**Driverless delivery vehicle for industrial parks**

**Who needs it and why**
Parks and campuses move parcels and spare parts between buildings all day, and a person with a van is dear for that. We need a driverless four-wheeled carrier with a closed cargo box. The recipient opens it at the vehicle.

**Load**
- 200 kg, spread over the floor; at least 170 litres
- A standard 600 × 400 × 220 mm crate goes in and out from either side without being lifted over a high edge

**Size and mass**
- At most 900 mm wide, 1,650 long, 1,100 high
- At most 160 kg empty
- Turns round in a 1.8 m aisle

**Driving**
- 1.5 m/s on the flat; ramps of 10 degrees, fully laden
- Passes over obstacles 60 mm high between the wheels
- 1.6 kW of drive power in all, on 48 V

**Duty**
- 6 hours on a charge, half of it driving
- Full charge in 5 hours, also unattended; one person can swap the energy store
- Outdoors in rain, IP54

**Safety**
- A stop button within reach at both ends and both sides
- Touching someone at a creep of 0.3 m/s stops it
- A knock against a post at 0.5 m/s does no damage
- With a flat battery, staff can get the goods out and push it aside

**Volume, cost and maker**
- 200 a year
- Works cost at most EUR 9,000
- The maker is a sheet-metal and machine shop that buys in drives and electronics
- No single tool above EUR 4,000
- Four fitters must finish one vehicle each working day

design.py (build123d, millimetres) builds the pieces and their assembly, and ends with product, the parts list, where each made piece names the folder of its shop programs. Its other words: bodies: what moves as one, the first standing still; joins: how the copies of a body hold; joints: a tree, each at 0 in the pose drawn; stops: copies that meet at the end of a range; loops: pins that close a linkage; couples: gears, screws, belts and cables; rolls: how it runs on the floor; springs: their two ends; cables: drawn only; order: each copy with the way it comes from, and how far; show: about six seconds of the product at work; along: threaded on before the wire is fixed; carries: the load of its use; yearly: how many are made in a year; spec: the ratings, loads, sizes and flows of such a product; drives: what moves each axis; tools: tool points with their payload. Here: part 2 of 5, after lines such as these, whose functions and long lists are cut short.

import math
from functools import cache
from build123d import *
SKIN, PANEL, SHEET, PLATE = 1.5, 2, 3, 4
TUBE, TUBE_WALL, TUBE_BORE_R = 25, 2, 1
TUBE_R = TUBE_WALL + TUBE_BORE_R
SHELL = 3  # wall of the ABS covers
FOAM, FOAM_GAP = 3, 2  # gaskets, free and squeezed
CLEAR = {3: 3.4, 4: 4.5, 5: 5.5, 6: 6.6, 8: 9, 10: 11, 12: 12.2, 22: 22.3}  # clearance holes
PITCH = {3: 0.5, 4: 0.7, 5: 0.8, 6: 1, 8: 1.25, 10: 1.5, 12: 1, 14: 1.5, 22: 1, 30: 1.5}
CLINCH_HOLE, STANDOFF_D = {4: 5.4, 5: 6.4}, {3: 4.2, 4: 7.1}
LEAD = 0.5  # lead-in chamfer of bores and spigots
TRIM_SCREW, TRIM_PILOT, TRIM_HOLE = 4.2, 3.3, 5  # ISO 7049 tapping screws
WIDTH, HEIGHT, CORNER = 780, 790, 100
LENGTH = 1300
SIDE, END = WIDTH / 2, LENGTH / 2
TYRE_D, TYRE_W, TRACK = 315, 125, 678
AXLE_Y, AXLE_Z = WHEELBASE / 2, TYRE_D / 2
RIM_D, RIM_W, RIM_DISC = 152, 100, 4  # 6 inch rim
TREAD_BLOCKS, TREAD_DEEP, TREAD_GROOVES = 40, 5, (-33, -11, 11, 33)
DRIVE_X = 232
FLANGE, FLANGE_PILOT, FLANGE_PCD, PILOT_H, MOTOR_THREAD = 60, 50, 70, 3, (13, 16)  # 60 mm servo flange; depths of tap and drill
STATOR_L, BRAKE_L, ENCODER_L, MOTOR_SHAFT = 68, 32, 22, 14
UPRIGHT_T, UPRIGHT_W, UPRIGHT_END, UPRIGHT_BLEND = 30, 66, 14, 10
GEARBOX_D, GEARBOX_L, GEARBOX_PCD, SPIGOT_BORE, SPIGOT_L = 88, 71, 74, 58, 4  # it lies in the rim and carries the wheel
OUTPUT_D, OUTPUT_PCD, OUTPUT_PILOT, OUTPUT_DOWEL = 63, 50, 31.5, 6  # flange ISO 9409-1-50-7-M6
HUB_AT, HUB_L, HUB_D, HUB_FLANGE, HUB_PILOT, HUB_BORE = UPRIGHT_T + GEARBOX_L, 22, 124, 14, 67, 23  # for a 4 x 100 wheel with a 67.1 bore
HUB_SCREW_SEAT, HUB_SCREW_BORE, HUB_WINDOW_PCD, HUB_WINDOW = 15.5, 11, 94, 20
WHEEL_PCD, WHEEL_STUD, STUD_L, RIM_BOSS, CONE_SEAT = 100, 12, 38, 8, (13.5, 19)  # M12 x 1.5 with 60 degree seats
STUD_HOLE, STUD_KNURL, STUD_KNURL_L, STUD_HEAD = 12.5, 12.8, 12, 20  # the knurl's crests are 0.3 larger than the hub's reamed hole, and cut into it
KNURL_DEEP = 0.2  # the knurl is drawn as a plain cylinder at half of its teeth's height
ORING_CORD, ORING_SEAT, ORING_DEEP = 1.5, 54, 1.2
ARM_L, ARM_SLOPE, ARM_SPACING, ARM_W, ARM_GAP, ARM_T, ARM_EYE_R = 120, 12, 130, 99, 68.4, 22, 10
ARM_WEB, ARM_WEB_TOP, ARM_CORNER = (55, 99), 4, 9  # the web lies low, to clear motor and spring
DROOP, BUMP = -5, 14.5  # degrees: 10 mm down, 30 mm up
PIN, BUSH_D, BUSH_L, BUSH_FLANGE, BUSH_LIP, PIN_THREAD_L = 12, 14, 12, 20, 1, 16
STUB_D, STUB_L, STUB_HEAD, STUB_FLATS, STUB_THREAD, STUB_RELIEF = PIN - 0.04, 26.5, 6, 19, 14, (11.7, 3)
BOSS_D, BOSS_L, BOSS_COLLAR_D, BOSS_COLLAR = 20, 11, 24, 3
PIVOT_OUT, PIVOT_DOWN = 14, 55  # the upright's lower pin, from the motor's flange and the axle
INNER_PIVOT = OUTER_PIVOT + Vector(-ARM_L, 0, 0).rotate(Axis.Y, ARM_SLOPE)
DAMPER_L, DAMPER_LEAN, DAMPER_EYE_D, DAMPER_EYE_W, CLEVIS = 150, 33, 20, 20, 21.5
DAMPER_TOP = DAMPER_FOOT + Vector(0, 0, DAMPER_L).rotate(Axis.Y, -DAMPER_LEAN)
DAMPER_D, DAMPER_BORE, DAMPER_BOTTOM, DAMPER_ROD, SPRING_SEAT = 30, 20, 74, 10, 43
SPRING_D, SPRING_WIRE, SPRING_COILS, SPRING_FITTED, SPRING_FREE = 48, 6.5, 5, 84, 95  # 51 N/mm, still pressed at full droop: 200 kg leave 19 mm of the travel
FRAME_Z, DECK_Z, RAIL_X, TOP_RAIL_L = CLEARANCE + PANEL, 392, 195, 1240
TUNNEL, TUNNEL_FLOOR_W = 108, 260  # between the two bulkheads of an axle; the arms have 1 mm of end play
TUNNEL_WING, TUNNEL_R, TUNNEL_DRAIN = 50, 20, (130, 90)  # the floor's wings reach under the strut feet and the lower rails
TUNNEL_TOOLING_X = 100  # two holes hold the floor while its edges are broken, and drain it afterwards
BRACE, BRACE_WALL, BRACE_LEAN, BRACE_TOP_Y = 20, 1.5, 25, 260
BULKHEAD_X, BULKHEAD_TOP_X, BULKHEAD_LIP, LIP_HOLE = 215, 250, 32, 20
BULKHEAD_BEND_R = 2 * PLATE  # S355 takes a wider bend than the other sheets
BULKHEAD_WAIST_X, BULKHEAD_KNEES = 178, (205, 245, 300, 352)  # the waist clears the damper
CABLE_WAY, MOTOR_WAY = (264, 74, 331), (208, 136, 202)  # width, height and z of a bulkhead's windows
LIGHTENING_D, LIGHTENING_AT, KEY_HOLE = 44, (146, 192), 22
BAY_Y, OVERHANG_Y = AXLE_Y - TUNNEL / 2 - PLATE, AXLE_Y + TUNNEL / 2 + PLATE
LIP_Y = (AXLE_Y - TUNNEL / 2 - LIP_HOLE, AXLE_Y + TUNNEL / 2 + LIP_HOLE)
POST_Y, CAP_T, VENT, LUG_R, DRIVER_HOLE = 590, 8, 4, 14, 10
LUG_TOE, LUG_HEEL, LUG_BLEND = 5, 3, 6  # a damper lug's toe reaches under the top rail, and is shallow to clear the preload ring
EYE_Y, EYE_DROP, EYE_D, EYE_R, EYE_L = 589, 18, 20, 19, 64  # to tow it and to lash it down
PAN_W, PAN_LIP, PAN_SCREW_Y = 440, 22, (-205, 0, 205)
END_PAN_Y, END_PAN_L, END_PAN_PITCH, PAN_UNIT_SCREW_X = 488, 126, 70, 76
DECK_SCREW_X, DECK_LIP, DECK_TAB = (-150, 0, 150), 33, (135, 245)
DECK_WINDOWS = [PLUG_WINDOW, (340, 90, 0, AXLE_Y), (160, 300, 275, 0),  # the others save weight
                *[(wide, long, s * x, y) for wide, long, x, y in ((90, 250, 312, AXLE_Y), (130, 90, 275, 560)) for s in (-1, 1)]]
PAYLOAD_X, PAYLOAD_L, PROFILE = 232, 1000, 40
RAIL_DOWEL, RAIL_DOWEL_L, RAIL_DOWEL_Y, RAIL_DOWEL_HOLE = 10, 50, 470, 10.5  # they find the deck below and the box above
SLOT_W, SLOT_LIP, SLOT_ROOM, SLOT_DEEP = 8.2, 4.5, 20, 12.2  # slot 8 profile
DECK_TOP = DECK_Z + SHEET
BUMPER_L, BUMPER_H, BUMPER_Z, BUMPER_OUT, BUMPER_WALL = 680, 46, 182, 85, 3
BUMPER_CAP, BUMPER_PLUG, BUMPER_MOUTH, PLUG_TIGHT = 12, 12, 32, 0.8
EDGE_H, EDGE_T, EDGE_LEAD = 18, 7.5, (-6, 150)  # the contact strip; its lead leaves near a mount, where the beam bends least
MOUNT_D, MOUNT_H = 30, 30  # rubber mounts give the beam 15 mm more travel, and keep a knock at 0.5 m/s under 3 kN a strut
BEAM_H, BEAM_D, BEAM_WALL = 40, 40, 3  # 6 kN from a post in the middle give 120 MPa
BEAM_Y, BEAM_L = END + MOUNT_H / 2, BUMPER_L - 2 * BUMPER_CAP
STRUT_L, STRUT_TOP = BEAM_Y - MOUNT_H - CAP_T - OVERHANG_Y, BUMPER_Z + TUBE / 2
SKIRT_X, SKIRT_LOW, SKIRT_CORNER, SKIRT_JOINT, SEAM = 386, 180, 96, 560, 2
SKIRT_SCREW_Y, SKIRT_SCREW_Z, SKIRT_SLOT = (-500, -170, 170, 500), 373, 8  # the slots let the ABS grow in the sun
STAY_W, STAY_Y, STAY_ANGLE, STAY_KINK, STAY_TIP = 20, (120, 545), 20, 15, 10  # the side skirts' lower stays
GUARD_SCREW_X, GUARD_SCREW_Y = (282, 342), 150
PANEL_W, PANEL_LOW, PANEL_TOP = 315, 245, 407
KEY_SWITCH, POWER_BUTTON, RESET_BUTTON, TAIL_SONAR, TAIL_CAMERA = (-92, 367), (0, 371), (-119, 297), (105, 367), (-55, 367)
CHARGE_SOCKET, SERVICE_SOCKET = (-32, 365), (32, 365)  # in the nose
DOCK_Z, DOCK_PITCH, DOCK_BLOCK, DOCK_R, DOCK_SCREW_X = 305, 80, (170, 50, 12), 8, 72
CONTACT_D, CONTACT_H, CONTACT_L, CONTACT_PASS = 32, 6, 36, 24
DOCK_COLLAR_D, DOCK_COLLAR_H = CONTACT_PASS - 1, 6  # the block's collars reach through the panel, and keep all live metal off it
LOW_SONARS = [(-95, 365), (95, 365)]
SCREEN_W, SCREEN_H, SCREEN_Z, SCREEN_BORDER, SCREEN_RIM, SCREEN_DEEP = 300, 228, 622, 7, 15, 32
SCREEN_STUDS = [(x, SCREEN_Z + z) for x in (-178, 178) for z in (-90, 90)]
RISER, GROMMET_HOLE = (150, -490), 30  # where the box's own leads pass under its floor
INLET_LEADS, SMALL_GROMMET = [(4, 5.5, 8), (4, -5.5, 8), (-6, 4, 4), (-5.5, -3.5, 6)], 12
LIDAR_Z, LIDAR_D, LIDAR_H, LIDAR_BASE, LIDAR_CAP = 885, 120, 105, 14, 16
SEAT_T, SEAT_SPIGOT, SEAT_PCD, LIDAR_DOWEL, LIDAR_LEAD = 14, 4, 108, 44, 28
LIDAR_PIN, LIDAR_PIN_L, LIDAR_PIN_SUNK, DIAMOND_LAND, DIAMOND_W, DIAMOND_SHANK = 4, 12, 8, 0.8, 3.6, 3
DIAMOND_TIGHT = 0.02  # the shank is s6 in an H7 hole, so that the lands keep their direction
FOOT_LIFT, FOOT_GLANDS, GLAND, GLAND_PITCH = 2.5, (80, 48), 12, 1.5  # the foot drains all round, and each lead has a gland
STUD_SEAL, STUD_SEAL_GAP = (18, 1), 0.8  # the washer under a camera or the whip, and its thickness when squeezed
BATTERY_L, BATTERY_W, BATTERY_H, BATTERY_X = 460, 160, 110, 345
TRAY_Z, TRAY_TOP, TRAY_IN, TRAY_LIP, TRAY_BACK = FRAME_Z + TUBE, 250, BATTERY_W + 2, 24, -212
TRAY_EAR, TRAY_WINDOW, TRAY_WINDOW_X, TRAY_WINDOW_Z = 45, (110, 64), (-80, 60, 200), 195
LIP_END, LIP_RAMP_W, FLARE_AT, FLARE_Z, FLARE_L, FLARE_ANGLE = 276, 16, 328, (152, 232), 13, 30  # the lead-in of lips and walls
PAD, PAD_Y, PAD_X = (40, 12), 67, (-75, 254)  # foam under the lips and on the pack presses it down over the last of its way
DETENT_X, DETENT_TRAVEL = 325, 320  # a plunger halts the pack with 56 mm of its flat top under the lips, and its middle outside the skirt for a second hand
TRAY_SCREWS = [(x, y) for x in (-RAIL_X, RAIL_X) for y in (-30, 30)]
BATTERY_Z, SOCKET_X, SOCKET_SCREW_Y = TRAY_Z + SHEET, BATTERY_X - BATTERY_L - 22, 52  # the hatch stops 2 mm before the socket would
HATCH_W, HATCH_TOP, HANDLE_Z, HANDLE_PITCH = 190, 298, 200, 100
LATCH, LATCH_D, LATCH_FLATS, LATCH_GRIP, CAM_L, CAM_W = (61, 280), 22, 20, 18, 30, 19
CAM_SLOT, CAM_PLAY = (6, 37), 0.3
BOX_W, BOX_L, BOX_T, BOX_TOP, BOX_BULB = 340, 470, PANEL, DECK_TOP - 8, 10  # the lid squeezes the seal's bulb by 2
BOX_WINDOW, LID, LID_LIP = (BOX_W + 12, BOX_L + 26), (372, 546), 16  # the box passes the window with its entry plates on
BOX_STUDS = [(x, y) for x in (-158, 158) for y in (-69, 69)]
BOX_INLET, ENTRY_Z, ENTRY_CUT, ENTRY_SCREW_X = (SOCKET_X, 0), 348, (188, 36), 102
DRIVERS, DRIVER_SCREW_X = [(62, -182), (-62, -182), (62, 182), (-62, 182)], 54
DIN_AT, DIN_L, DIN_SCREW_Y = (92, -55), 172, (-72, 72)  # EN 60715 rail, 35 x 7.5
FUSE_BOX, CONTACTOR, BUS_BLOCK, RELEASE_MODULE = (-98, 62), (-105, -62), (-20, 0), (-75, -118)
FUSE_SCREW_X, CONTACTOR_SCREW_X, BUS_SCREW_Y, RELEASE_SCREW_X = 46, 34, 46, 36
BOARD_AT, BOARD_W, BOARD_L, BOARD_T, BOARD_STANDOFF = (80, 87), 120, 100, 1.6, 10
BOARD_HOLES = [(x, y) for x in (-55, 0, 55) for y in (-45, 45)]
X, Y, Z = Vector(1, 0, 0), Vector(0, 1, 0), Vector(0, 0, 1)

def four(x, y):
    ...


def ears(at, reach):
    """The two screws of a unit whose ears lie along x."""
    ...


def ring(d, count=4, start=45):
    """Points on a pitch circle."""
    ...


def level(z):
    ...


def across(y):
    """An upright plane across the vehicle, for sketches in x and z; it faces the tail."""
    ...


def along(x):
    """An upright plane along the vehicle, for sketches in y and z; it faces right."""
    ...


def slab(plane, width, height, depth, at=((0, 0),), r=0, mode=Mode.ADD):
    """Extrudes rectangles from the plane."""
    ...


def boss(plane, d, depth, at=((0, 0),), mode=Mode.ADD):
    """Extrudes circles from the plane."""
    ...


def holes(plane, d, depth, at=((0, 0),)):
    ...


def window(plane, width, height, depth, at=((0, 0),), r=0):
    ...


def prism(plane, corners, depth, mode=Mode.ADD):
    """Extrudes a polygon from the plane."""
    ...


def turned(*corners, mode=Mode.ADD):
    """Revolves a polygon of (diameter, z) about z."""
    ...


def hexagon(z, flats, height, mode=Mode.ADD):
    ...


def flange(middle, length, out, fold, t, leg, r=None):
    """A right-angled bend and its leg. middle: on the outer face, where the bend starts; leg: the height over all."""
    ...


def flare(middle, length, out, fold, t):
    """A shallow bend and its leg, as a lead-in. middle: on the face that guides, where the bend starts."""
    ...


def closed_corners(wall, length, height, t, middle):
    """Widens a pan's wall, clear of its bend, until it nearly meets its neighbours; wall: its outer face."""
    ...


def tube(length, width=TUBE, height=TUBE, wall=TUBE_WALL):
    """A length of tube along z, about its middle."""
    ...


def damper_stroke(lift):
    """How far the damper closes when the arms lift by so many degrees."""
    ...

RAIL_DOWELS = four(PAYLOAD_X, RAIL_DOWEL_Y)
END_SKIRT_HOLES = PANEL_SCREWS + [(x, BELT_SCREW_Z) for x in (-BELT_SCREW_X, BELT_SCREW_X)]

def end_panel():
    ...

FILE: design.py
def make_tail_panel():
    with BuildPart() as panel:
        end_panel()
        holes(Plane.XZ, CLEAR[22], PANEL, [KEY_SWITCH, POWER_BUTTON, TAIL_SONAR])
        holes(Plane.XZ, CLEAR[12], PANEL, [RESET_BUTTON, TAIL_CAMERA])
    return panel.part


def make_nose_panel():
    with BuildPart() as panel:
        end_panel()
        holes(Plane.XZ, CLEAR[22], PANEL, [*LOW_SONARS, CHARGE_SOCKET, SERVICE_SOCKET])
        holes(Plane.XZ, CONTACT_PASS, PANEL, ears((0, DOCK_Z), DOCK_PITCH / 2))
        holes(Plane.XZ, CLINCH_HOLE[4], PANEL, ears((0, DOCK_Z), DOCK_SCREW_X))
    return panel.part


def make_dock_block():
    with BuildPart() as block:
        slab(Plane.XY, *DOCK_BLOCK, r=DOCK_R)
        boss(Plane.XY, DOCK_COLLAR_D, -DOCK_COLLAR_H, ears((0, 0), DOCK_PITCH / 2))
        holes(level(-DOCK_COLLAR_H), CLEAR[8], DOCK_BLOCK[2] + DOCK_COLLAR_H, ears((0, 0), DOCK_PITCH / 2))
        holes(Plane.XY, CLEAR[4], DOCK_BLOCK[2], ears((0, 0), DOCK_SCREW_X))
    return block.part


CONTACT_STEM = [(6, -CONTACT_L), (8, 1 - CONTACT_L), (8, 0), (CONTACT_D, 0)]
CONTACT_HEAD = [(CONTACT_D - 4, CONTACT_H), (CONTACT_D, CONTACT_H - 2)]


def make_dock_contact():
    with BuildPart() as contact:
        turned((0, -CONTACT_L), *CONTACT_STEM, *CONTACT_HEAD[::-1], (0, CONTACT_H))
    return contact.part


BUMPER_NOSE = BUMPER_OUT + END - BEAM_Y - BUMPER_H / 2  # centre of the round front, from the beam's back


def bumper_outline(inset):
    """The bumper's D section: x forward from the beam's back, y up."""
    half = BUMPER_H / 2 - inset
    with BuildSketch() as section:
        with BuildLine():
            Polyline((BUMPER_NOSE, half), (inset - BUMPER_WALL, half), (inset - BUMPER_WALL, -half), (BUMPER_NOSE, -half))
            CenterArc((BUMPER_NOSE, 0), half, -90, 180)
        make_face()
    return section.sketch


def make_bumper_rubber():
    lip, web = (BEAM_H - EDGE_H - 0.4) / 2, 20
    with BuildPart() as rubber:
        with BuildSketch(level(-BEAM_L / 2)):
            add(bumper_outline(0))
            add(bumper_outline(BUMPER_WALL), mode=Mode.SUBTRACT)
            Rectangle(4 * BUMPER_WALL, BUMPER_MOUTH, mode=Mode.SUBTRACT)
            with Locations(*[(BEAM_D + BUMPER_WALL / 2, s * (BEAM_H / 2 - lip / 2)) for s in (-1, 1)]):
                Rectangle(BUMPER_WALL, lip)  # lips on the beam's front, which keep the contact strip between them
            with Locations((BEAM_D + EDGE_T + 0.2 + web / 2, 0)):
                Rectangle(web, BUMPER_WALL)  # the web that presses it
        extrude(amount=BEAM_L)
    return rubber.part


def make_bumper_cap():
    with BuildPart() as cap:
        extrude(bumper_outline(0), amount=BUMPER_CAP, dir=Z)
        fillet(cap.edges().group_by(Axis.Z)[-1].filter_by(lambda e: e.center().X > 0), BUMPER_CAP - 2)
        slab(Plane.XY, BEAM_D - 2 * BEAM_WALL + PLUG_TIGHT, BEAM_H - 2 * BEAM_WALL + PLUG_TIGHT, -BUMPER_PLUG, [(BEAM_D / 2, 0)], r=2)
        chamfer(cap.edges().group_by(Axis.Z)[0], 1)
    return cap.part


BEAM_ACCESS = 16


def make_bumper_beam():
    with BuildPart() as beam:
        tube(BEAM_L, BEAM_D, BEAM_H, BEAM_WALL)
        holes(Plane.YZ, CLEAR[8], -BEAM_D, [(0, -RAIL_X), (0, RAIL_X)])
        holes(Plane.YZ, BEAM_ACCESS, BEAM_D, [(0, -RAIL_X), (0, RAIL_X)])
        holes(along(-BEAM_D), SMALL_GROMMET, 2 * BEAM_D, [EDGE_LEAD])
    return beam.part


# ---------------------------------------------------------------- frame and deck

RAIL_TOP_HOLES = [y for _, y in TRAY_SCREWS[:2]] + [-STAY_Y[0], STAY_Y[0]]
DRIVER_HOLES = RAIL_TOP_HOLES + [-STAY_Y[1], STAY_Y[1]]


def make_top_rail():
    """A driver reaches the screws of tray and stays through it."""
    with BuildPart() as rail:
        tube(TOP_RAIL_L)
        holes(across(TUBE), DRIVER_HOLE, 2 * TUBE, [(0, y) for y in DRIVER_HOLES])
    return rail.part


def make_lower_rail():
    with BuildPart() as rail:
        tube(2 * BAY_Y)
        holes(Plane.XZ, TRIM_PILOT, TUBE, [(0, y) for y in PAN_SCREW_Y])
        holes(Plane.XZ, TRIM_PILOT, -TUBE, [(0, y) for y in RAIL_TOP_HOLES])
    return rail.part


STRUT_Y = OVERHANG_Y + STRUT_L / 2
STRUT_HOLES = [(0, END_PAN_Y - STRUT_Y + s * END_PAN_PITCH / 2) for s in (-1, 1)]
POST_L, STRUT_FOOT_L = DECK_Z - TUBE - STRUT_TOP, STRUT_TOP - TUBE - FRAME_Z
BRACE_RISE = DECK_Z - FRAME_Z - 2 * TUBE
BRACE_L, BRACE_Y = BRACE_RISE / math.cos(math.radians(BRACE_LEAN)), BRACE_TOP_Y - BRACE_RISE / 2 * math.tan(math.radians(BRACE_LEAN))


def make_bumper_strut():
    with BuildPart() as strut:
        tube(STRUT_L)
        holes(Plane.XZ, TRIM_PILOT, TUBE, STRUT_HOLES)
        holes(Plane.XZ, TRIM_PILOT, -TUBE, [(0, STAY_Y[1] - STRUT_Y)])
    return strut.part


def make_end_post():
    with BuildPart() as post:
        tube(POST_L)
        holes(Plane.XZ, VENT, TUBE)
    return post.part


def make_strut_foot():
    with BuildPart() as foot:
        tube(STRUT_FOOT_L)
        holes(Plane.XZ, VENT, TUBE)
    return foot.part


def make_side_brace():
    """It leans between the lower and the top rail, clear of the battery's way; both ends are mitred."""
    with BuildPart() as brace:
        tube(BRACE_L + BRACE, BRACE, BRACE, BRACE_WALL)
        for end, keep in ((-1, Keep.TOP), (1, Keep.BOTTOM)):
            split(bisect_by=Plane(end * BRACE_L / 2 * Z, z_dir=Z.rotate(Axis.Y, -BRACE_LEAN)), keep=keep)
        holes(Plane.XZ, VENT, BRACE)
    return brace.part


def make_strut_cap():
    with BuildPart() as cap:
        slab(Plane.XY, TUBE, TUBE, CAP_T, r=TUBE_R)
        holes(Plane.XY, 8, CAP_T)
    return cap.part


def make_tow_eye():
    """Its origin is the eye; the straight edge is welded under a strut."""
    with BuildPart() as eye:
        with BuildSketch():
            with BuildLine():
                Polyline((EYE_R, 0), (EYE_L / 2, EYE_DROP - PLATE), (EYE_L / 2, EYE_DROP), (-EYE_L / 2, EYE_DROP), (-EYE_L / 2, EYE_DROP - PLATE), (-EYE_R, 0))
                CenterArc((0, 0), EYE_R, 180, 180)
            make_face()
            Circle(EYE_D / 2, mode=Mode.SUBTRACT)
        extrude(amount=PLATE, dir=Z)
    return eye.part


INNER_PIVOTS = [(s * INNER_PIVOT.X, INNER_PIVOT.Z + z) for s in (-1, 1) for z in (0, ARM_SPACING)]


def make_bulkhead():
    """Its origin lies on the face toward the wheel tunnel; the top lip turns away from it."""
    bend, notch = DECK_Z - PLATE - BULKHEAD_BEND_R, TUBE + 0.4
    half = [(BULKHEAD_X, FRAME_Z), *zip((BULKHEAD_X, BULKHEAD_WAIST_X, BULKHEAD_WAIST_X, BULKHEAD_TOP_X), BULKHEAD_KNEES), (BULKHEAD_TOP_X, bend)]
    with BuildPart() as bulkhead:
        prism(Plane.XZ, half + [(-x, z) for x, z in half[::-1]], PLATE)
        window(Plane.XZ, notch, 2 * TUBE, PLATE, [(-RAIL_X, DECK_Z), (RAIL_X, DECK_Z)])
        flange((0, 0, bend), 2 * RAIL_X - notch, Z, -Y, PLATE, BULKHEAD_LIP, BULKHEAD_BEND_R)
        wing = BULKHEAD_TOP_X - RAIL_X - notch / 2
        for s in (-1, 1):
            flange((s * (BULKHEAD_TOP_X - wing / 2), 0, bend), wing, Z, -Y, PLATE, BULKHEAD_LIP, BULKHEAD_BEND_R)
        for (wide, high, z), r in ((CABLE_WAY, 20), (MOTOR_WAY, 25)):
            window(Plane.XZ, wide, high, PLATE, [(0, z)], r=r)
        holes(Plane.XZ, LIGHTENING_D, PLATE, ears((0, LIGHTENING_AT[1]), LIGHTENING_AT[0]))
        holes(Plane.XZ, KEY_HOLE, PLATE, ears((0, DAMPER_TOP.Z), DAMPER_TOP.X))  # for the damper's pin and its key
        holes(Plane.XZ, BOSS_D + 0.3, PLATE, INNER_PIVOTS)
        holes(level(DECK_Z), 4, -PLATE, [(x, -LIP_HOLE) for x in DECK_SCREW_X])
        holes(level(DECK_Z), CLEAR[6], -PLATE, [(x, -LIP_HOLE) for x in (-PAYLOAD_X, PAYLOAD_X)])
    return bulkhead.part


def make_tunnel_floor():
    """Both bulkheads of an axle stand on it; it is cut back on each side for the lower arm."""
    with BuildPart() as floor:
        slab(Plane.XY, 2 * BULKHEAD_X, TUNNEL + 2 * (PLATE + TUNNEL_WING), PANEL, r=5)
        window(Plane.XY, 2 * BULKHEAD_X - TUNNEL_FLOOR_W, TUNNEL, PANEL, ears((0, 0), BULKHEAD_X), r=TUNNEL_R)
        window(Plane.XY, *TUNNEL_DRAIN, PANEL, r=TUNNEL_R)
        holes(Plane.XY, CLEAR[6], PANEL, ears((0, 0), TUNNEL_TOOLING_X))
    return floor.part


def make_damper_lug():
    """Its origin is the damper's upper pin; it is a saddle, welded to the top rail's inner face and underside."""
    rail, top = RAIL_X - TUBE / 2 - DAMPER_TOP.X, DECK_Z - DAMPER_TOP.Z
    toe, sole = rail + TUBE - TUBE_R, top - TUBE - LUG_TOE
    with BuildPart() as lug:
        with BuildSketch():
            with BuildLine():
                FilletPolyline((0, -LUG_R), (rail + LUG_HEEL, sole), (toe, sole), radius=LUG_BLEND)
                Polyline((toe, sole), (toe, top - TUBE_R), (rail - 12, top - TUBE_R), (-LUG_R, 8), (-LUG_R, 0))
                CenterArc((0, 0), LUG_R, 180, 90)
            make_face()
            with Locations((rail + TUBE / 2, top - TUBE / 2)):
                RectangleRounded(TUBE, TUBE, TUBE_R, mode=Mode.SUBTRACT)
            Circle(PIN / 2, mode=Mode.SUBTRACT)
        extrude(amount=PLATE, dir=Z)
    return lug.part


PAN_FLAT, PAN_L = PAN_W - 4 * PANEL, 2 * (BAY_Y - TUNNEL_WING - SEAM)
PAN_SCREWS = [(x, y) for x in (-RAIL_X, RAIL_X) for y in PAN_SCREW_Y]


def make_belly_pan():
    with BuildPart() as pan:
        slab(Plane.XY, PAN_FLAT, PAN_L, PANEL)
        for s in (-1, 1):
            flange((s * PAN_FLAT / 2, 0, 0), PAN_L, s * X, Z, PANEL, PAN_LIP)
        holes(Plane.XY, TRIM_HOLE, PANEL, PAN_SCREWS)
    return pan.part


END_PAN_SCREWS = four(RAIL_X, END_PAN_PITCH / 2)
RESISTOR_SCREWS = ears((0, 0), PAN_UNIT_SCREW_X)


def make_end_pan():
    with BuildPart() as pan:
        slab(Plane.XY, 2 * RAIL_X + TUBE, END_PAN_L, SKIN, r=5)
        holes(Plane.XY, TRIM_HOLE, SKIN, END_PAN_SCREWS)
        holes(Plane.XY, CLINCH_HOLE[4], SKIN, RESISTOR_SCREWS)
    return pan.part


LID_SCREWS, DECK_SCREWS = ([(x, s * y) for x in DECK_SCREW_X for s in (-1, 1)] for y in LIP_Y)
RAIL_SCREWS = [(x, s * y) for x in (-PAYLOAD_X, PAYLOAD_X) for y in LIP_Y for s in (-1, 1)]
GUARD_SCREWS = [(a * x, b * AXLE_Y + s * GUARD_SCREW_Y) for a, b in four(1, 1) for x in GUARD_SCREW_X for s in (-1, 1)]


def make_deck():
    side, end = SKIRT_X - SHELL - 2 * SHEET, END - SHELL - 2 * SHEET
    with BuildPart() as deck:
        slab(level(DECK_Z), 2 * side, 2 * end, SHEET, r=SKIRT_CORNER - SHELL - 2 * SHEET)
        for s in (-1, 1):
            flange((s * side, 0, DECK_TOP), 2 * (SKIRT_JOINT - 20), s * X, -Z, SHEET, DECK_LIP)
            for x in (-sum(DECK_TAB) / 2, sum(DECK_TAB) / 2):
                flange((x, s * end, DECK_TOP), DECK_TAB[1] - DECK_TAB[0], s * Y, -Z, SHEET, DECK_TOP - PANEL_LOW)
        holes(level(DECK_Z), CLEAR[4], SHEET, LID_SCREWS + DECK_SCREWS)
        holes(level(DECK_Z), CLEAR[6], SHEET, RAIL_SCREWS)
        holes(level(DECK_Z), TRIM_PILOT, SHEET, GUARD_SCREWS)
        holes(level(DECK_Z), RAIL_DOWEL_HOLE, SHEET, RAIL_DOWELS)
        window(level(DECK_Z), *BOX_WINDOW, SHEET, r=5)
        for wide, long, x, y in DECK_WINDOWS:
            window(level(DECK_Z), wide, long, SHEET, [(x, y), (-x, -y)], r=20)
        holes(along(-SIDE), TRIM_PILOT, WIDTH, [(y, SKIRT_SCREW_Z) for y in SKIRT_SCREW_Y])
        holes(across(END), TRIM_PILOT, LENGTH, END_SKIRT_HOLES)
    return deck.part


def make_payload_rail():
    face, throat, room = PROFILE / 2, SLOT_W / 2, SLOT_ROOM / 2
    half = [(face, throat), (face - SLOT_LIP, throat), (face - SLOT_LIP, room), (face - SLOT_LIP - 3.5, room), (face - SLOT_DEEP, throat + 1.7)]
    with BuildPart() as rail:
        with BuildSketch(level(-PAYLOAD_L / 2)):
            RectangleRounded(PROFILE, PROFILE, 4)
            with PolarLocations(0, 4):
                Polygon(*[(x, -y) for x, y in half[::-1]], *half, align=None, mode=Mode.SUBTRACT)
            with Locations(*four(face - 5.3, face - 5.3)):
                RectangleRounded(7, 7, 2, mode=Mode.SUBTRACT)
            Circle(5.1, mode=Mode.SUBTRACT)  # core hole for M12
        extrude(amount=PAYLOAD_L)
        holes(across(PROFILE), RAIL_DOWEL, 2 * PROFILE, [(0, -RAIL_DOWEL_Y), (0, RAIL_DOWEL_Y)])
    return rail.part


# ---------------------------------------------------------------- battery tray and electronics box

SOCKET_SCREWS = [(SOCKET_X, -SOCKET_SCREW_Y), (SOCKET_X, SOCKET_SCREW_Y)]


def make_battery_tray():
    long, middle, wall = BATTERY_X - TRAY_BACK, (BATTERY_X + TRAY_BACK) / 2, TRAY_IN / 2
    flare_z, flare_h, ramp_y = sum(FLARE_Z) / 2, FLARE_Z[1] - FLARE_Z[0], wall + SHEET - TRAY_LIP + LIP_RAMP_W / 2
    with BuildPart() as tray:
        slab(level(TRAY_Z), long, TRAY_IN - 2 * SHEET, SHEET, [(middle, 0)])
        for s in (-1, 1):
            flange((middle, s * (wall - SHEET), TRAY_Z), long, s * Y, Z, SHEET, TRAY_TOP - 2 * SHEET - TRAY_Z)
            flange(((LIP_END - BOX_W / 2) / 2, s * (wall + SHEET), TRAY_TOP - 2 * SHEET), LIP_END + BOX_W / 2, Z, -s * Y, SHEET, TRAY_LIP)  # keeps the battery down, and carries the box
            slab(level(TRAY_TOP), 2 * SHEET, LIP_RAMP_W, -SHEET, [(LIP_END, s * ramp_y)])
            flare((LIP_END + SHEET, s * ramp_y, TRAY_TOP - SHEET), LIP_RAMP_W, X, Z, SHEET)
            window(across(s * wall), 2 * (BATTERY_X - FLARE_AT), flare_h + 2 * SHEET, -s * SHEET, [(BATTERY_X, flare_z)])
            window(across(s * wall), 2 * SHEET, SHEET, -s * SHEET, [(FLARE_AT, flare_z + k * (flare_h + SHEET) / 2) for k in (-1, 1)])
            flare((FLARE_AT, s * wall, flare_z), flare_h, X, s * Y, SHEET)
            slab(across(s * wall), TRAY_EAR, HATCH_TOP - TRAY_TOP + 4 * SHEET, -s * SHEET, [(BATTERY_X - TRAY_EAR / 2, (HATCH_TOP + TRAY_TOP) / 2 - 2 * SHEET)])
        window(across(wall), *CAM_SLOT, -SHEET, [(BATTERY_X + SHEET - LATCH_GRIP + CAM_PLAY - CAM_SLOT[0] / 2, LATCH[1] + CAM_W / 2 + 1.5 - CAM_SLOT[1] / 2)], r=1)  # the latch's cam swings in here
        window(across(2 * wall), *TRAY_WINDOW, 4 * wall, [(x, TRAY_WINDOW_Z) for x in TRAY_WINDOW_X], r=15)
        holes(level(TRAY_Z), CLEAR[4], SHEET, TRAY_SCREWS)
        holes(level(TRAY_Z), CLINCH_HOLE[5], SHEET, SOCKET_SCREWS)
        holes(level(TRAY_TOP), 5, -SHEET, BOX_STUDS)
        holes(level(TRAY_Z), 10.5, SHEET, [(DETENT_X, 0)])
    return tray.part


def make_battery_pad():
    with BuildPart() as pad:
        slab(Plane.XY, *PAD, FOAM, r=2)
    return pad.part


HANDLE_SCREWS = ears((0, HANDLE_Z), HANDLE_PITCH / 2)


def make_battery_hatch():
    with BuildPart() as hatch:
        with BuildSketch(Plane.YZ):
            with Locations((0, (HATCH_TOP + TRAY_Z) / 2)):
                RectangleRounded(HATCH_W, HATCH_TOP - TRAY_Z, 6)
            with Locations(*HANDLE_SCREWS):
                Circle(CLEAR[5] / 2, mode=Mode.SUBTRACT)
        extrude(amount=SHEET)
        with BuildSketch(Plane.YZ):
            with Locations(LATCH):
                Circle(LATCH_D / 2 + 0.25)  # the usual quarter-turn cut-out, 22.5 x 20.2
                Rectangle(LATCH_FLATS + 0.2, LATCH_FLATS + 0.2, mode=Mode.INTERSECT)
        extrude(amount=SHEET, mode=Mode.SUBTRACT)
    return hatch.part


BOX_UNIT_STUDS = ([p for at in DRIVERS for p in ears(at, DRIVER_SCREW_X)] + ears(FUSE_BOX, FUSE_SCREW_X) + ears(CONTACTOR, CONTACTOR_SCREW_X) + ears(RELEASE_MODULE, RELEASE_SCREW_X)
                  + [(BUS_BLOCK[0], BUS_BLOCK[1] + y) for y in (-BUS_SCREW_Y, BUS_SCREW_Y)])
DIN_STUDS = [(DIN_AT[0], DIN_AT[1] + y) for y in DIN_SCREW_Y]
BOARD_POSTS = [(BOARD_AT[0] + x, BOARD_AT[1] + y) for x, y in BOARD_HOLES]


def make_electronics_box():  # its corners are welded shut, and drawn as they leave the brake
    high, floor = BOX_TOP - TRAY_TOP, level(TRAY_TOP)
    with BuildPart() as box:
        slab(floor, BOX_W - 4 * BOX_T, BOX_L - 4 * BOX_T, BOX_T)
        for way, reach, length in ((X, BOX_W, BOX_L), (-X, BOX_W, BOX_L), (Y, BOX_L, BOX_W), (-Y, BOX_L, BOX_W)):
            flange(floor.origin + way * (reach / 2 - 2 * BOX_T), length - 4 * BOX_T - 2, way, Z, BOX_T, high)
            closed_corners(Plane(floor.origin + way * reach / 2, x_dir=Z.cross(way), z_dir=way), length, high, BOX_T, high / 2 + 2 * BOX_T)
        window(across(BOX_L), *ENTRY_CUT, 2 * BOX_L, [(0, ENTRY_Z)], r=3)
        holes(across(BOX_L), CLINCH_HOLE[4], 2 * BOX_L, ears((0, ENTRY_Z), ENTRY_SCREW_X))
        holes(floor, CLEAR[5], BOX_T, BOX_STUDS)
        holes(floor, GROMMET_HOLE, BOX_T, [BOX_INLET])
        holes(floor, 4, BOX_T, BOX_UNIT_STUDS + DIN_STUDS)
        holes(floor, STANDOFF_D[3], BOX_T, BOARD_POSTS)
    return box.part


def make_electronics_lid():
    """It lies on the deck, and comes out through the cargo floor."""
    wide, long = LID[0] - 4 * PANEL, LID[1]
    with BuildPart() as lid:
        slab(Plane.XY, wide, long, PANEL)
        for s in (-1, 1):
            flange((s * wide / 2, 0, 0), long, s * X, Z, PANEL, LID_LIP)
        holes(Plane.XY, CLEAR[4], PANEL, LID_SCREWS)
    return lid.part


def make_controller_board():
    with BuildPart() as board:
        slab(Plane.XY, BOARD_W, BOARD_L, BOARD_T)
        holes(Plane.XY, 3.2, BOARD_T, BOARD_HOLES)
    return board.part


# ---------------------------------------------------------------- suspension and wheel hub

def arm_outline():
    """Two cheeks along x from the inner pivot, and the web between them."""
    with BuildSketch() as outline:
        with Locations((ARM_L / 2, 0)):
            Rectangle(ARM_L + ARM_T, ARM_W)
        with Locations((ARM_WEB[0] - ARM_L / 2, 0), (ARM_WEB[1] + ARM_L / 2, 0)):
            RectangleRounded(ARM_L, ARM_GAP, ARM_CORNER, mode=Mode.SUBTRACT)
    return outline.sketch


ARM_EYES = [(0, 0), (ARM_L, 0)]


def make_suspension_arm():
    with BuildPart() as arm:
        extrude(arm_outline(), amount=ARM_T / 2, both=True)
        window(level(ARM_WEB_TOP), ARM_L, ARM_GAP, ARM_T, [(ARM_L / 2, 0)])
        slab(across(ARM_W), ARM_L + ARM_T, ARM_T, 2 * ARM_W, [(ARM_L / 2, 0)], ARM_EYE_R, Mode.INTERSECT)
        holes(across(ARM_W), BUSH_D, 2 * ARM_W, ARM_EYES)
        chamfer([edge for side in (0, -1) for mouth in arm.faces().sort_by(Axis.Y)[side].inner_wires() for edge in mouth.edges()], LEAD)
    return arm.part


# Turned sections, each from the end where the tool starts
BOSS_OUTSIDE = [(BOSS_D - 2 * LEAD, -BOSS_L), (BOSS_D, LEAD - BOSS_L), (BOSS_D, 0), (BOSS_COLLAR_D, 0)]
STUB_NECK = LEAD - BOSS_L - BOSS_COLLAR

STUB_OUTSIDE = [(STUB_D - 2, -STUB_L), (STUB_D, 1.5 - STUB_L), (STUB_D, STUB_NECK), (STUB_THREAD, STUB_NECK + 1), (STUB_THREAD, 0)]


def make_pivot_boss():
    """Welded into a bulkhead; its collar, in the tunnel, takes the arm's thrust."""
    with BuildPart() as pivot:
        turned((STUB_THREAD, -BOSS_L), *BOSS_OUTSIDE, (BOSS_COLLAR_D, BOSS_COLLAR), (STUB_THREAD, BOSS_COLLAR))
    return pivot.part


def make_pivot_pin():
    """Screwed in from outside the tunnel, its cone finds the bush; the motor lies where a through pin would."""
    relief, wide = STUB_RELIEF
    with BuildPart() as pin:
        turned((0, -STUB_L), *STUB_OUTSIDE, (0, 0))
        turned((relief, 0), (STUB_FLATS, 0), (STUB_FLATS, -wide), (relief, -wide), mode=Mode.SUBTRACT)
        hexagon(0, STUB_FLATS, STUB_HEAD)
    return pin.part


UPRIGHT_PINS = (PIVOT_DOWN, PIVOT_DOWN - ARM_SPACING)
UPRIGHT_LOW, UPRIGHT_HIGH = UPRIGHT_PINS[0] + UPRIGHT_END, UPRIGHT_PINS[1] - UPRIGHT_END
CLEVIS_FLOOR, CLEVIS_R = UPRIGHT_PINS[1] + 17, 7
GEARBOX_SCREWS, MOTOR_SCREWS = ring(GEARBOX_PCD, start=0), ring(FLANGE_PCD)


def upright_outline():
    """A bar between the arms' cheeks, swelling to the gearbox's face."""
    with BuildSketch() as outline:
        with Locations(((UPRIGHT_LOW + UPRIGHT_HIGH) / 2, 0)):
            RectangleRounded(UPRIGHT_LOW - UPRIGHT_HIGH, UPRIGHT_W, 2)
        Circle(GEARBOX_D / 2)
        fillet(outline.vertices().filter_by(lambda v: abs(v.X) < GEARBOX_D / 2), UPRIGHT_BLEND)
    return outline.sketch


def make_upright():
    """z runs outward along the axle, x downward. The motor pilots in its inner face, the gearbox in the outer one."""
    with BuildPart() as upright:
        extrude(upright_outline(), amount=UPRIGHT_T, dir=Z)
        window(Plane.XY, 2 * (CLEVIS_FLOOR - UPRIGHT_HIGH), CLEVIS, UPRIGHT_T, [(UPRIGHT_HIGH, 0)], r=CLEVIS_R)
        holes(Plane.XY, FLANGE_PILOT, UPRIGHT_T)
        holes(Plane.XY, ORING_SEAT, ORING_DEEP)
        holes(level(UPRIGHT_T), SPIGOT_BORE, -SPIGOT_L - 1)
        chamfer(upright.faces().sort_by(Axis.Z)[-1].inner_wires()[0].edges(), LEAD)
        holes(Plane.XY, CLEAR[6], UPRIGHT_T, GEARBOX_SCREWS)
        holes(Plane.XY, 5, MOTOR_THREAD[0], MOTOR_SCREWS)
        holes(Plane.XY, 5 - PITCH[5], MOTOR_THREAD[1], MOTOR_SCREWS)
        holes(across(UPRIGHT_W), PIN, 2 * UPRIGHT_W, [(x, PIVOT_OUT) for x in UPRIGHT_PINS])
        chamfer([edge for side in upright.faces().filter_by(Axis.Y) if abs(side.center().Y) > CLEVIS for mouth in side.inner_wires() for edge in mouth.edges()], LEAD)
    return upright.part


HUB_DOWEL, *HUB_SCREWS = ring(OUTPUT_PCD, 8, 0)
HUB_SPIGOT_D, HUB_DOWEL_HOLE, WHEEL_STUDS, HUB_WINDOWS = OUTPUT_PILOT - 0.04, OUTPUT_DOWEL + 0.1, ring(WHEEL_PCD), ring(HUB_WINDOW_PCD, start=0)
HUB_FRONT = [(HUB_PILOT - 2, HUB_L), (HUB_PILOT, HUB_L - 1), (HUB_PILOT, HUB_FLANGE), (HUB_D - 2 * LEAD, HUB_FLANGE), (HUB_D, HUB_FLANGE - LEAD)]
HUB_BACK = [(HUB_SPIGOT_D - 2 * LEAD, -SPIGOT_L), (HUB_SPIGOT_D, LEAD - SPIGOT_L), (HUB_SPIGOT_D, 0), (HUB_D - 2 * LEAD, 0), (HUB_D, LEAD)]


def make_wheel_hub():
    """Seven screws clamp it to the gearbox's flange, and pass the torque by friction."""
    with BuildPart() as hub:
        turned((HUB_BORE, -SPIGOT_L), *HUB_BACK, *HUB_FRONT[::-1], (HUB_BORE, HUB_L))
        holes(Plane.XY, CLEAR[6], HUB_L, HUB_SCREWS)
        holes(level(HUB_SCREW_SEAT), HUB_SCREW_BORE, HUB_L, HUB_SCREWS)
        holes(Plane.XY, HUB_DOWEL_HOLE, HUB_L, [HUB_DOWEL])
        holes(Plane.XY, STUD_HOLE, HUB_FLANGE, WHEEL_STUDS)
        holes(Plane.XY, HUB_WINDOW, HUB_FLANGE, HUB_WINDOWS)
    return hub.part


def make_coil_spring():
    with BuildPart() as spring:
        boss(Plane.XY, SPRING_D, SPRING_FITTED)
        holes(Plane.XY, SPRING_D - 2 * SPRING_WIRE, SPRING_FITTED)
    return spring.part


# ---------------------------------------------------------------- standard fasteners

HEX_KEY = {3: 2.5, 4: 3, 5: 4, 6: 5, 8: 6}
CAP_HEAD = {3: 5.5, 4: 7, 5: 8.5, 6: 10, 8: 13}
BUTTON_HEAD, SUNK_HEAD = {4: (7.6, 2.2), 8: (14, 4.4)}, 11.2
LOCK_NUT = {4: (7, 3.2, 5), 5: (8, 4.7, 6.2), 6: (10, 5.2, 7), 8: (13, 6.8, 9.2), 10: (16, 8.4, 11.4)}  # flats, hexagon, height
WASHER = {6: (6.7, 11, 1), 8: (8.4, 16, 1.6), 10: (10.5, 20, 2)}
PANEL_NUT = {12: (17, 4), 22: (25, 3)}  # flats, height


def shank(d, length, top=0):
    tip = min(0.12 * d, 0.6)
    turned((0, top), (d, top), (d, top - length + tip), (d - 2 * tip, top - length), (0, top - length))


@cache
def make_cap_screw(d, length):
    with BuildPart() as screw:
        turned((0, 0), (CAP_HEAD[d], 0), (CAP_HEAD[d], 0.9 * d), (CAP_HEAD[d] - 0.2 * d, d), (0, d))
        shank(d, length)
        hexagon(0.45 * d, HEX_KEY[d], d, Mode.SUBTRACT)
    return screw.part


@cache
def make_button_screw(d, length):
    head, high = BUTTON_HEAD[d]
    with BuildPart() as screw:
        turned((0, 0), (head, 0), (head, 0.15 * high), (0.9 * head, 0.4 * high), (0.7 * head, 0.75 * high), (0.45 * head, high), (0, high))
        shank(d, length)
        hexagon(0.4 * high, 0.62 * d, high, Mode.SUBTRACT)
    return screw.part


@cache
def make_tapping_screw(length):
    with BuildPart() as screw:
        turned((0, -length), (0.8, -length), (TRIM_SCREW, 3.4 - length), (TRIM_SCREW, 0), (8, 0), (8, 2), (5.2, 3.5), (0, 3.5))
        window(level(1.6), 4, 0.9, 2)
        window(level(1.6), 0.9, 4, 2)
    return screw.part


def make_hinge_screw():
    with BuildPart() as screw:
        turned((0, 0), (SUNK_HEAD, 0), (0, -SUNK_HEAD / 2))
        shank(5, 16)
        hexagon(-2, 3, 2, Mode.SUBTRACT)
    return screw.part


def make_wheel_stud():
    knurl = STUD_KNURL - KNURL_DEEP
    with BuildPart() as stud:
        turned((0, -4), (STUD_HEAD, -4), (STUD_HEAD, 0), (knurl, 0), (knurl, STUD_KNURL_L), (WHEEL_STUD, STUD_KNURL_L + 1),
               (WHEEL_STUD, STUD_L - 1), (WHEEL_STUD - 2, STUD_L), (0, STUD_L))
    return stud.part


def cone_seat():
    """The 60 degree seat of a wheel nut, with its wide end on z = 0."""
    small, wide = CONE_SEAT
    return [(small, (small - wide) / 2 / math.tan(math.radians(30))), (wide, 0)]


def make_wheel_nut():
    tip, rim = cone_seat()
    with BuildPart() as nut:
        turned((0, tip[1]), tip, rim, (rim[0], 1), (0, 1))
        hexagon(1, 19, 11)
        holes(level(tip[1]), WHEEL_STUD, STUD_L)
    return nut.part


@cache
def make_shoulder_screw(length):
    """ISO 7379, 12 f9 with an M10 thread."""
    with BuildPart() as screw:
        turned((0, -length), (PIN - 0.6, -length), (PIN - 0.04, 0.3 - length), (PIN - 0.04, 0), (18, 0), (18, 8), (16, 9), (0, 9))
        shank(10, PIN_THREAD_L, -length)
        hexagon(4, 6, 5, Mode.SUBTRACT)
    return screw.part


@cache
def make_lock_nut(d):
    flats, body, high = LOCK_NUT[d]
    with BuildPart() as nut:
        hexagon(0, flats, body)
        turned((0, body), (0.94 * flats, body), (0.8 * flats, high), (0, high))
        holes(Plane.XY, d, high)
    return nut.part


@cache
def make_washer(d):
    bore, outside, t = WASHER[d]
    with BuildPart() as washer:
        turned((bore, 0), (outside, 0), (outside, t), (bore, t))
    return washer.part


@cache
def make_clinch_nut(d):
    body = {4: 7.9, 5: 8.7}[d]
    with BuildPart() as nut:
        turned((d, -0.9), (CLINCH_HOLE[d], -0.9), (CLINCH_HOLE[d], 0), (body, 0), (body, 2), (d, 2))
    return nut.part


@cache
def make_stud(d, length):
    with BuildPart() as stud:
        turned((0, 0), (d, 0), (d, length - 0.5), (d - 1, length), (0, length))
    return stud.part


@cache
def make_standoff(d, length):
    with BuildPart() as post:
        turned((d, 0), (STANDOFF_D[d], 0), (STANDOFF_D[d], length), (d, length))
    return post.part


@cache
def make_plain_nut(d, flats, height):
    with BuildPart() as nut:
        hexagon(0, flats, height)
        holes(Plane.XY, d, height)
    return nut.part


def make_panel_nut(d):
    return make_plain_nut(d, *PANEL_NUT[d])


@cache
def make_slot_nut(d):
    """Its shoulders bear on the slot's lips at z = 0; the slot runs along y, and a sprung ball keeps it where it is set."""
    with BuildPart() as nut:
        prism(across(11), [(-6.7, 0), (-6.7, -4), (-4.3, -6.4), (4.3, -6.4), (6.7, -4), (6.7, 0), (3.9, 0), (3.9, 1.2), (-3.9, 1.2), (-3.9, 0)], 22)
        holes(level(2), d, -10)
        with Locations((0, 7.7, SLOT_LIP - SLOT_DEEP + 2.5)):
            Sphere(2.5)
    return nut.part


@cache
def make_dowel(d, length):
    with BuildPart() as dowel:
        turned((0, 0), (0.8 * d, 0), (d, 0.1 * d), (d, length - 0.1 * d), (0.8 * d, length), (0, length))
    return dowel.part


def make_diamond_pin():
    """Its head stops on the seat; the lands face along y, square to the line to the round dowel."""
    high, shank_d = LIDAR_PIN_L - LIDAR_PIN_SUNK, DIAMOND_SHANK + DIAMOND_TIGHT
    half = [(DIAMOND_LAND / 2, -LIDAR_PIN / 2), (DIAMOND_W / 2, 0), (DIAMOND_LAND / 2, LIDAR_PIN / 2)]
    with BuildPart() as pin:
        turned((0, 0), (LIDAR_PIN, 0), (LIDAR_PIN, high - LEAD), (LIDAR_PIN - 2 * LEAD, high), (0, high))
        prism(Plane.XY, half + [(-x, -y) for x, y in half], high, Mode.INTERSECT)
        turned((0, 0), (shank_d, 0), (shank_d, LEAD - LIDAR_PIN_SUNK), (shank_d - 2 * LEAD, -LIDAR_PIN_SUNK), (0, -LIDAR_PIN_SUNK))
    return pin.part


def make_gland(lead):
    """Drawn tight on its lead."""
    with BuildPart() as gland:
        turned((0, -8), (GLAND, -8), (GLAND, 5.5), (16.7, 5.5), (16.7, 16), (12, 22), (0, 22))
        hexagon(0, 15, 3.5)
        holes(level(-8), lead, 30)
    return gland.part


def make_stud_seal():
    with BuildPart() as seal:
        boss(Plane.XY, *STUD_SEAL)
        holes(Plane.XY, 12, STUD_SEAL[1])
    return seal.part


def make_bumper_mount():
    with BuildPart() as mount:
        boss(Plane.XY, MOUNT_D, MOUNT_H)
        shank(8, 20)
        holes(level(MOUNT_H), 8, -10)
    return mount.part


def make_grommet(hole, t, leads):
    """Its membrane is pierced for each of the leads, given as (x, y, diameter)."""
    bore, barb, rim = 0.8 * hole, 0.08 * hole, 0.2 * hole
    with BuildPart() as grommet:
        turned((bore, -barb), (hole - barb / 2, -barb), (hole + barb, -barb / 4), (hole + barb, 0), (hole, 0), (hole, t), (hole + rim, t), (hole + barb, t + 2), (0, t + 2), (0, t + 1), (bore, t + 1))
        for x, y, d in leads:
            holes(level(t), d, 2, [(x, y)])
    return grommet.part


# ---------------------------------------------------------------- bought parts of the wheel drive

def make_bush():
    deep = BUSH_L - BUSH_LIP
    with BuildPart() as bush:
        turned((PIN + 0.03, BUSH_LIP), (BUSH_FLANGE, BUSH_LIP), (BUSH_FLANGE, 0), (BUSH_D, 0), (BUSH_D, 0.8 - deep), (BUSH_D - 0.6, -deep), (PIN + 0.03, -deep))
    return bush.part


def make_o_ring():
    with BuildPart() as cord:
        Torus((FLANGE_PILOT + ORING_CORD) / 2, ORING_CORD / 2)
    return cord.part


BRAKE_AT = -STATOR_L
ENCODER_AT = BRAKE_AT - BRAKE_L
MOTOR_FLANGE_T, MOTOR_PLUG, ENCODER_PLUG = 7, (-42, 0, BRAKE_AT - 8), (-14, 0, ENCODER_AT - ENCODER_L - 10)  # where the cables leave, inboard
GEAR_ROOM, CARRIER_AT, OUTPUT_THREAD = UPRIGHT_T + 10, HUB_AT - 27, 12


def make_gearbox_case():
    """With its ring gear, and the tapered roller bearings and lip seal of the output."""
    spigot, front = UPRIGHT_T - SPIGOT_L, HUB_AT - 3
    with BuildPart() as case:
        turned((28.1, spigot), (SPIGOT_BORE - 1, spigot), (SPIGOT_BORE - 0.04, spigot + LEAD), (SPIGOT_BORE - 0.04, UPRIGHT_T), (GEARBOX_D, UPRIGHT_T), (GEARBOX_D, front - 14),
               (76, front - 8), (76, front), (OUTPUT_D + 0.1, front), (OUTPUT_D + 0.1, CARRIER_AT + 6), (68, CARRIER_AT + 6), (68, CARRIER_AT), (64, CARRIER_AT), (64, GEAR_ROOM), (28.1, GEAR_ROOM))
        holes(level(UPRIGHT_T), 6, OUTPUT_THREAD, GEARBOX_SCREWS)
    return case.part


def make_gearbox_output():
    """Planet carrier, planets and the output flange."""
    with BuildPart() as output:
        turned((0, CARRIER_AT + 0.1), (67.8, CARRIER_AT + 0.1), (67.8, CARRIER_AT + 5.9), (OUTPUT_D, CARRIER_AT + 5.9), (OUTPUT_D, HUB_AT), (OUTPUT_PILOT, HUB_AT), (OUTPUT_PILOT, HUB_AT - 6), (0, HUB_AT - 6))
        boss(level(CARRIER_AT + 0.1), 24, -28, ring(38, 3, 0))
        holes(level(HUB_AT), 6, -OUTPUT_THREAD, HUB_SCREWS)
        holes(level(HUB_AT), OUTPUT_DOWEL, -7, [HUB_DOWEL])
    return output.part


def make_gearbox_input():
    """Sun shaft with the keyed sleeve that takes the motor's shaft."""
    collar = UPRIGHT_T - SPIGOT_L - 0.1
    with BuildPart() as sun:
        turned((0, CARRIER_AT - 1), (13, CARRIER_AT - 1), (13, GEAR_ROOM + 3), (34, GEAR_ROOM + 3), (34, GEAR_ROOM + 0.1), (28, GEAR_ROOM + 0.1), (28, collar), (32, collar), (32, PILOT_H + 1),
               (MOTOR_SHAFT + 1, PILOT_H + 1), (MOTOR_SHAFT, PILOT_H + 1.5), (MOTOR_SHAFT, 26), (0, 26))
        window(Plane.XY, 9.3, 5, 25, [(4.65, 0)])
    return sun.part


def motor_body(top, length):
    """The motor's square section, with its corners cut back for the screws."""
    with BuildSketch(level(top)) as section:
        Rectangle(FLANGE, FLANGE)
        chamfer(section.vertices(), 18)
    extrude(section.sketch, amount=-length, dir=Z)


def make_motor_housing():
    with BuildPart() as housing:
        slab(Plane.XY, FLANGE, FLANGE, -MOTOR_FLANGE_T, r=4)
        boss(Plane.XY, FLANGE_PILOT - 0.04, PILOT_H)
        motor_body(0, STATOR_L)
        slab(level(BRAKE_AT + 4), -MOTOR_PLUG[0], 18, 18, [(MOTOR_PLUG[0] / 2, 0)], r=2)
        boss(level(MOTOR_PLUG[2]), 20, 30, [MOTOR_PLUG[:2]])  # keyed angle plug
        holes(level(-9), 52, 14 - STATOR_L)
        holes(level(PILOT_H), MOTOR_SHAFT + 0.06, -STATOR_L - PILOT_H)
        holes(Plane.XY, CLEAR[5], -MOTOR_FLANGE_T, MOTOR_SCREWS)
    return housing.part


def make_motor_stator():
    with BuildPart() as stator:
        turned((33, -11), (52, -11), (52, BRAKE_AT + 7), (33, BRAKE_AT + 7))
    return stator.part


def make_motor_brake():
    with BuildPart() as brake:
        motor_body(BRAKE_AT, BRAKE_L)
        holes(level(BRAKE_AT - 4), 47, -4.4)
        holes(level(BRAKE_AT), MOTOR_SHAFT + 2, -BRAKE_L)
    return brake.part


def make_motor_encoder():
    with BuildPart() as encoder:
        boss(level(ENCODER_AT), 56, -ENCODER_L)
        boss(level(ENCODER_PLUG[2]), 14, 10, [ENCODER_PLUG[:2]])  # keyed plug
        holes(level(ENCODER_AT), 42, 6 - ENCODER_L)
    return encoder.part


def make_motor_rotor():
    """Keyed shaft with its magnets, brake disc and code disc."""
    with BuildPart() as rotor:
        boss(level(24), MOTOR_SHAFT - 0.02, ENCODER_AT - 12 - 24)
        boss(level(-9.1), 32, 14.2 - STATOR_L)
        boss(level(BRAKE_AT - 4.2), 45, -4)
        boss(level(ENCODER_AT - 10), 36, -1)
        slab(level(7), 4, 4.98, 15, [(MOTOR_SHAFT / 2, 0)])
    return rotor.part


WHEEL_AT = TRACK / 2 - DRIVE_X
DISC_AT = HUB_AT + HUB_FLANGE - WHEEL_AT


def make_rim():
    half, bed = RIM_W / 2, RIM_D - 5
    with BuildPart() as rim:
        turned((RIM_D, -half), (RIM_D + 22, -half), (RIM_D + 22, -half - 2.5), (bed, -half - 2.5), (bed, DISC_AT), (HUB_PILOT + 0.1, DISC_AT), (HUB_PILOT + 0.1, DISC_AT + RIM_DISC),
               (bed, DISC_AT + RIM_DISC), (bed, half + 2.5), (RIM_D + 22, half + 2.5), (RIM_D + 22, half), (RIM_D, half))
        boss(level(DISC_AT), 28, RIM_BOSS, WHEEL_STUDS)
        with Locations(*[(x, y, DISC_AT + RIM_BOSS) for x, y in WHEEL_STUDS]):
            CounterSinkHole(CONE_SEAT[0] / 2, CONE_SEAT[1] / 2, RIM_BOSS, counter_sink_angle=60)
        holes(level(DISC_AT), HUB_WINDOW, RIM_DISC, HUB_WINDOWS)
        boss(level(DISC_AT + RIM_DISC), 8, 24, [(0, bed / 2 - 5)])  # valve
    return rim.part


def make_tyre():
    r, bead, half = TYRE_D / 2, RIM_D / 2, TYRE_W / 2
    with BuildPart() as tyre:
        with BuildSketch(Plane.XZ) as section:
            with BuildLine():
                for s in (-1, 1):
                    Polyline((r - 14, 0), (r - 16, s * 36), (r - 40, s * (half - 8)), (bead + 12, s * (RIM_W / 2 - 8)), (bead, s * (RIM_W / 2 - 8)), (bead, s * RIM_W / 2), (bead + 12, s * RIM_W / 2))
                    ThreePointArc((bead + 12, s * RIM_W / 2), (r - 36, s * half), (r - 17, s * (half - 3)))
                    ThreePointArc((r - 17, s * (half - 3)), (r - 6, s * (half - 12)), (r - 1, s * (half - 27)))
                ThreePointArc((r - 1, half - 27), (r, 0), (r - 1, 27 - half))
            make_face()
            with Locations(*[(r, z) for z in TREAD_GROOVES]):
                Rectangle(2 * TREAD_DEEP, 4, mode=Mode.SUBTRACT)
        revolve(axis=Axis.Z)
        for s in (-1, 1):
            with BuildSketch(Plane.XZ.offset(-2.5), mode=Mode.PRIVATE) as notch:
                Polygon((r + 1, s * 9), (r - TREAD_DEEP + 0.5, s * 9), (r - TREAD_DEEP - 2, s * 42), (r - 16, s * (half - 7)), (r - 30, s * (half + 1)), (r + 1, s * (half + 1)), align=None)
            slot = extrude(notch.sketch, amount=5, dir=-Y, mode=Mode.PRIVATE)
            with PolarLocations(0, TREAD_BLOCKS, start_angle=90 / TREAD_BLOCKS * (2 + s)):
                add(slot, mode=Mode.SUBTRACT)
    return tyre.part


BODY_END = DAMPER_L - 12
PISTON_AT, PISTON_L = DAMPER_BOTTOM + 6 - damper_stroke(DROOP), 8


def damper_eye(z):
    boss(across(DAMPER_EYE_W / 2), DAMPER_EYE_D, DAMPER_EYE_W, [(0, z)])
    holes(across(DAMPER_EYE_W), PIN + 0.04, 2 * DAMPER_EYE_W, [(0, z)])


def make_damper_body():
    with BuildPart() as body:
        turned((DAMPER_ROD + 0.06, DAMPER_BOTTOM), (DAMPER_D, DAMPER_BOTTOM), (DAMPER_D, BODY_END - 4), (14, BODY_END), (14, DAMPER_L - 7), (0, DAMPER_L - 7), (0, BODY_END - 12),
               (DAMPER_BORE, BODY_END - 12), (DAMPER_BORE, DAMPER_BOTTOM + 6), (DAMPER_ROD + 0.06, DAMPER_BOTTOM + 6))
        damper_eye(DAMPER_L)
    return body.part


def make_damper_rod():
    with BuildPart() as rod:
        turned((0, 7), (14, 7), (14, SPRING_SEAT - 4), (SPRING_D, SPRING_SEAT - 4), (SPRING_D, SPRING_SEAT), (DAMPER_ROD, SPRING_SEAT), (DAMPER_ROD, PISTON_AT),
               (DAMPER_BORE - 0.06, PISTON_AT), (DAMPER_BORE - 0.06, PISTON_AT + PISTON_L), (0, PISTON_AT + PISTON_L))
        damper_eye(0)
    return rod.part


def make_bump_stop():
    top = DAMPER_BOTTOM - damper_stroke(BUMP)
    with BuildPart() as stop:
        turned((DAMPER_ROD, SPRING_SEAT), (28, SPRING_SEAT), (22, top), (DAMPER_ROD, top))
    return stop.part


SPRING_TOP = SPRING_SEAT + SPRING_FITTED


def make_preload_ring():
    with BuildPart() as collar:
        boss(level(SPRING_TOP), SPRING_D, 6)
        holes(level(SPRING_TOP), DAMPER_D, 6)
        holes(level(SPRING_TOP), 4, 6, ring(SPRING_D, 6))
    return collar.part


# ---------------------------------------------------------------- screen, lidar, sensors and antennas

SCREEN_RISE = FOAM_GAP + SKIN + 1
GLASS_W, GLASS_H, GLASS_BED = SCREEN_W - 2 * SCREEN_BORDER, SCREEN_H - 2 * SCREEN_BORDER, 1.5


def make_screen_case():
    """z points out of the wall; the rim that presses the gasket lies on z = 0."""
    studs = [(x, z - SCREEN_Z) for x, z in SCREEN_STUDS]
    with BuildPart() as case:
        slab(Plane.XY, SCREEN_W + 2 * SCREEN_RIM, SCREEN_H + 2 * SCREEN_RIM, -SCREEN_DEEP, r=4)
        slab(Plane.XY, SCREEN_W, SCREEN_H, SCREEN_RISE, r=3)
        slab(level(FOAM_GAP), 22, 24, -SHEET - FOAM_GAP, studs, r=2)
        slab(Plane.XY, 2 * studs[-1][0], 24, -SHEET, [(0, z) for _, z in studs[:2]])
        holes(level(FOAM_GAP), CLEAR[4], -SHEET - FOAM_GAP, studs)
        window(level(SCREEN_RISE), GLASS_W + 2 * GLASS_BED, GLASS_H + 2 * GLASS_BED, -SHEET - GLASS_BED)
    return case.part


def make_glass_bed():
    with BuildPart() as bed:
        slab(level(SCREEN_RISE), GLASS_W + 2 * GLASS_BED, GLASS_H + 2 * GLASS_BED, -SHEET - GLASS_BED)
        window(level(SCREEN_RISE), GLASS_W, GLASS_H, -SHEET)
        window(level(SCREEN_RISE), GLASS_W - 10, GLASS_H - 10, -SHEET - GLASS_BED)
    return bed.part


def make_screen_glass():
    with BuildPart() as glass:
        slab(level(SCREEN_RISE - SHEET), GLASS_W, GLASS_H, SHEET - 0.3)
    return glass.part


LIDAR_WINDOW_TOP = LIDAR_H - LIDAR_CAP


def make_lidar_base():
    with BuildPart() as base:
        turned((0, 0), (LIDAR_D - 2, 0), (LIDAR_D, 1), (LIDAR_D, LIDAR_BASE), (30, LIDAR_BASE), (30, LIDAR_BASE + 4), (16, LIDAR_BASE + 4), (16, LIDAR_WINDOW_TOP - 6),
               (24, LIDAR_WINDOW_TOP - 6), (24, LIDAR_WINDOW_TOP - 3), (0, LIDAR_WINDOW_TOP - 3))
        boss(Plane.XY, 12, -8, [(0, LIDAR_LEAD)])
        holes(Plane.XY, 6, 11)
        holes(Plane.XY, LIDAR_PIN + 0.05, 6, ears((0, 0), LIDAR_DOWEL))
    return base.part


def make_lidar_window():
    with BuildPart() as hood:
        turned((LIDAR_D - 6, LIDAR_BASE), (LIDAR_D - 1, LIDAR_BASE), (LIDAR_D - 1, LIDAR_WINDOW_TOP), (LIDAR_D - 6, LIDAR_WINDOW_TOP))
    return hood.part


def make_lidar_cap():
    with BuildPart() as cap:
        with BuildSketch(Plane.XZ):
            with BuildLine():
                Polyline((0, LIDAR_H), (0, LIDAR_WINDOW_TOP), (LIDAR_D / 2, LIDAR_WINDOW_TOP), (LIDAR_D / 2, LIDAR_H - 8), (LIDAR_D / 2 - 2, LIDAR_H - 6))
                TangentArc((0, LIDAR_H), (LIDAR_D / 2 - 2, LIDAR_H - 6), tangent=(1, 0))
            make_face()
        revolve(axis=Axis.Z)
    return cap.part
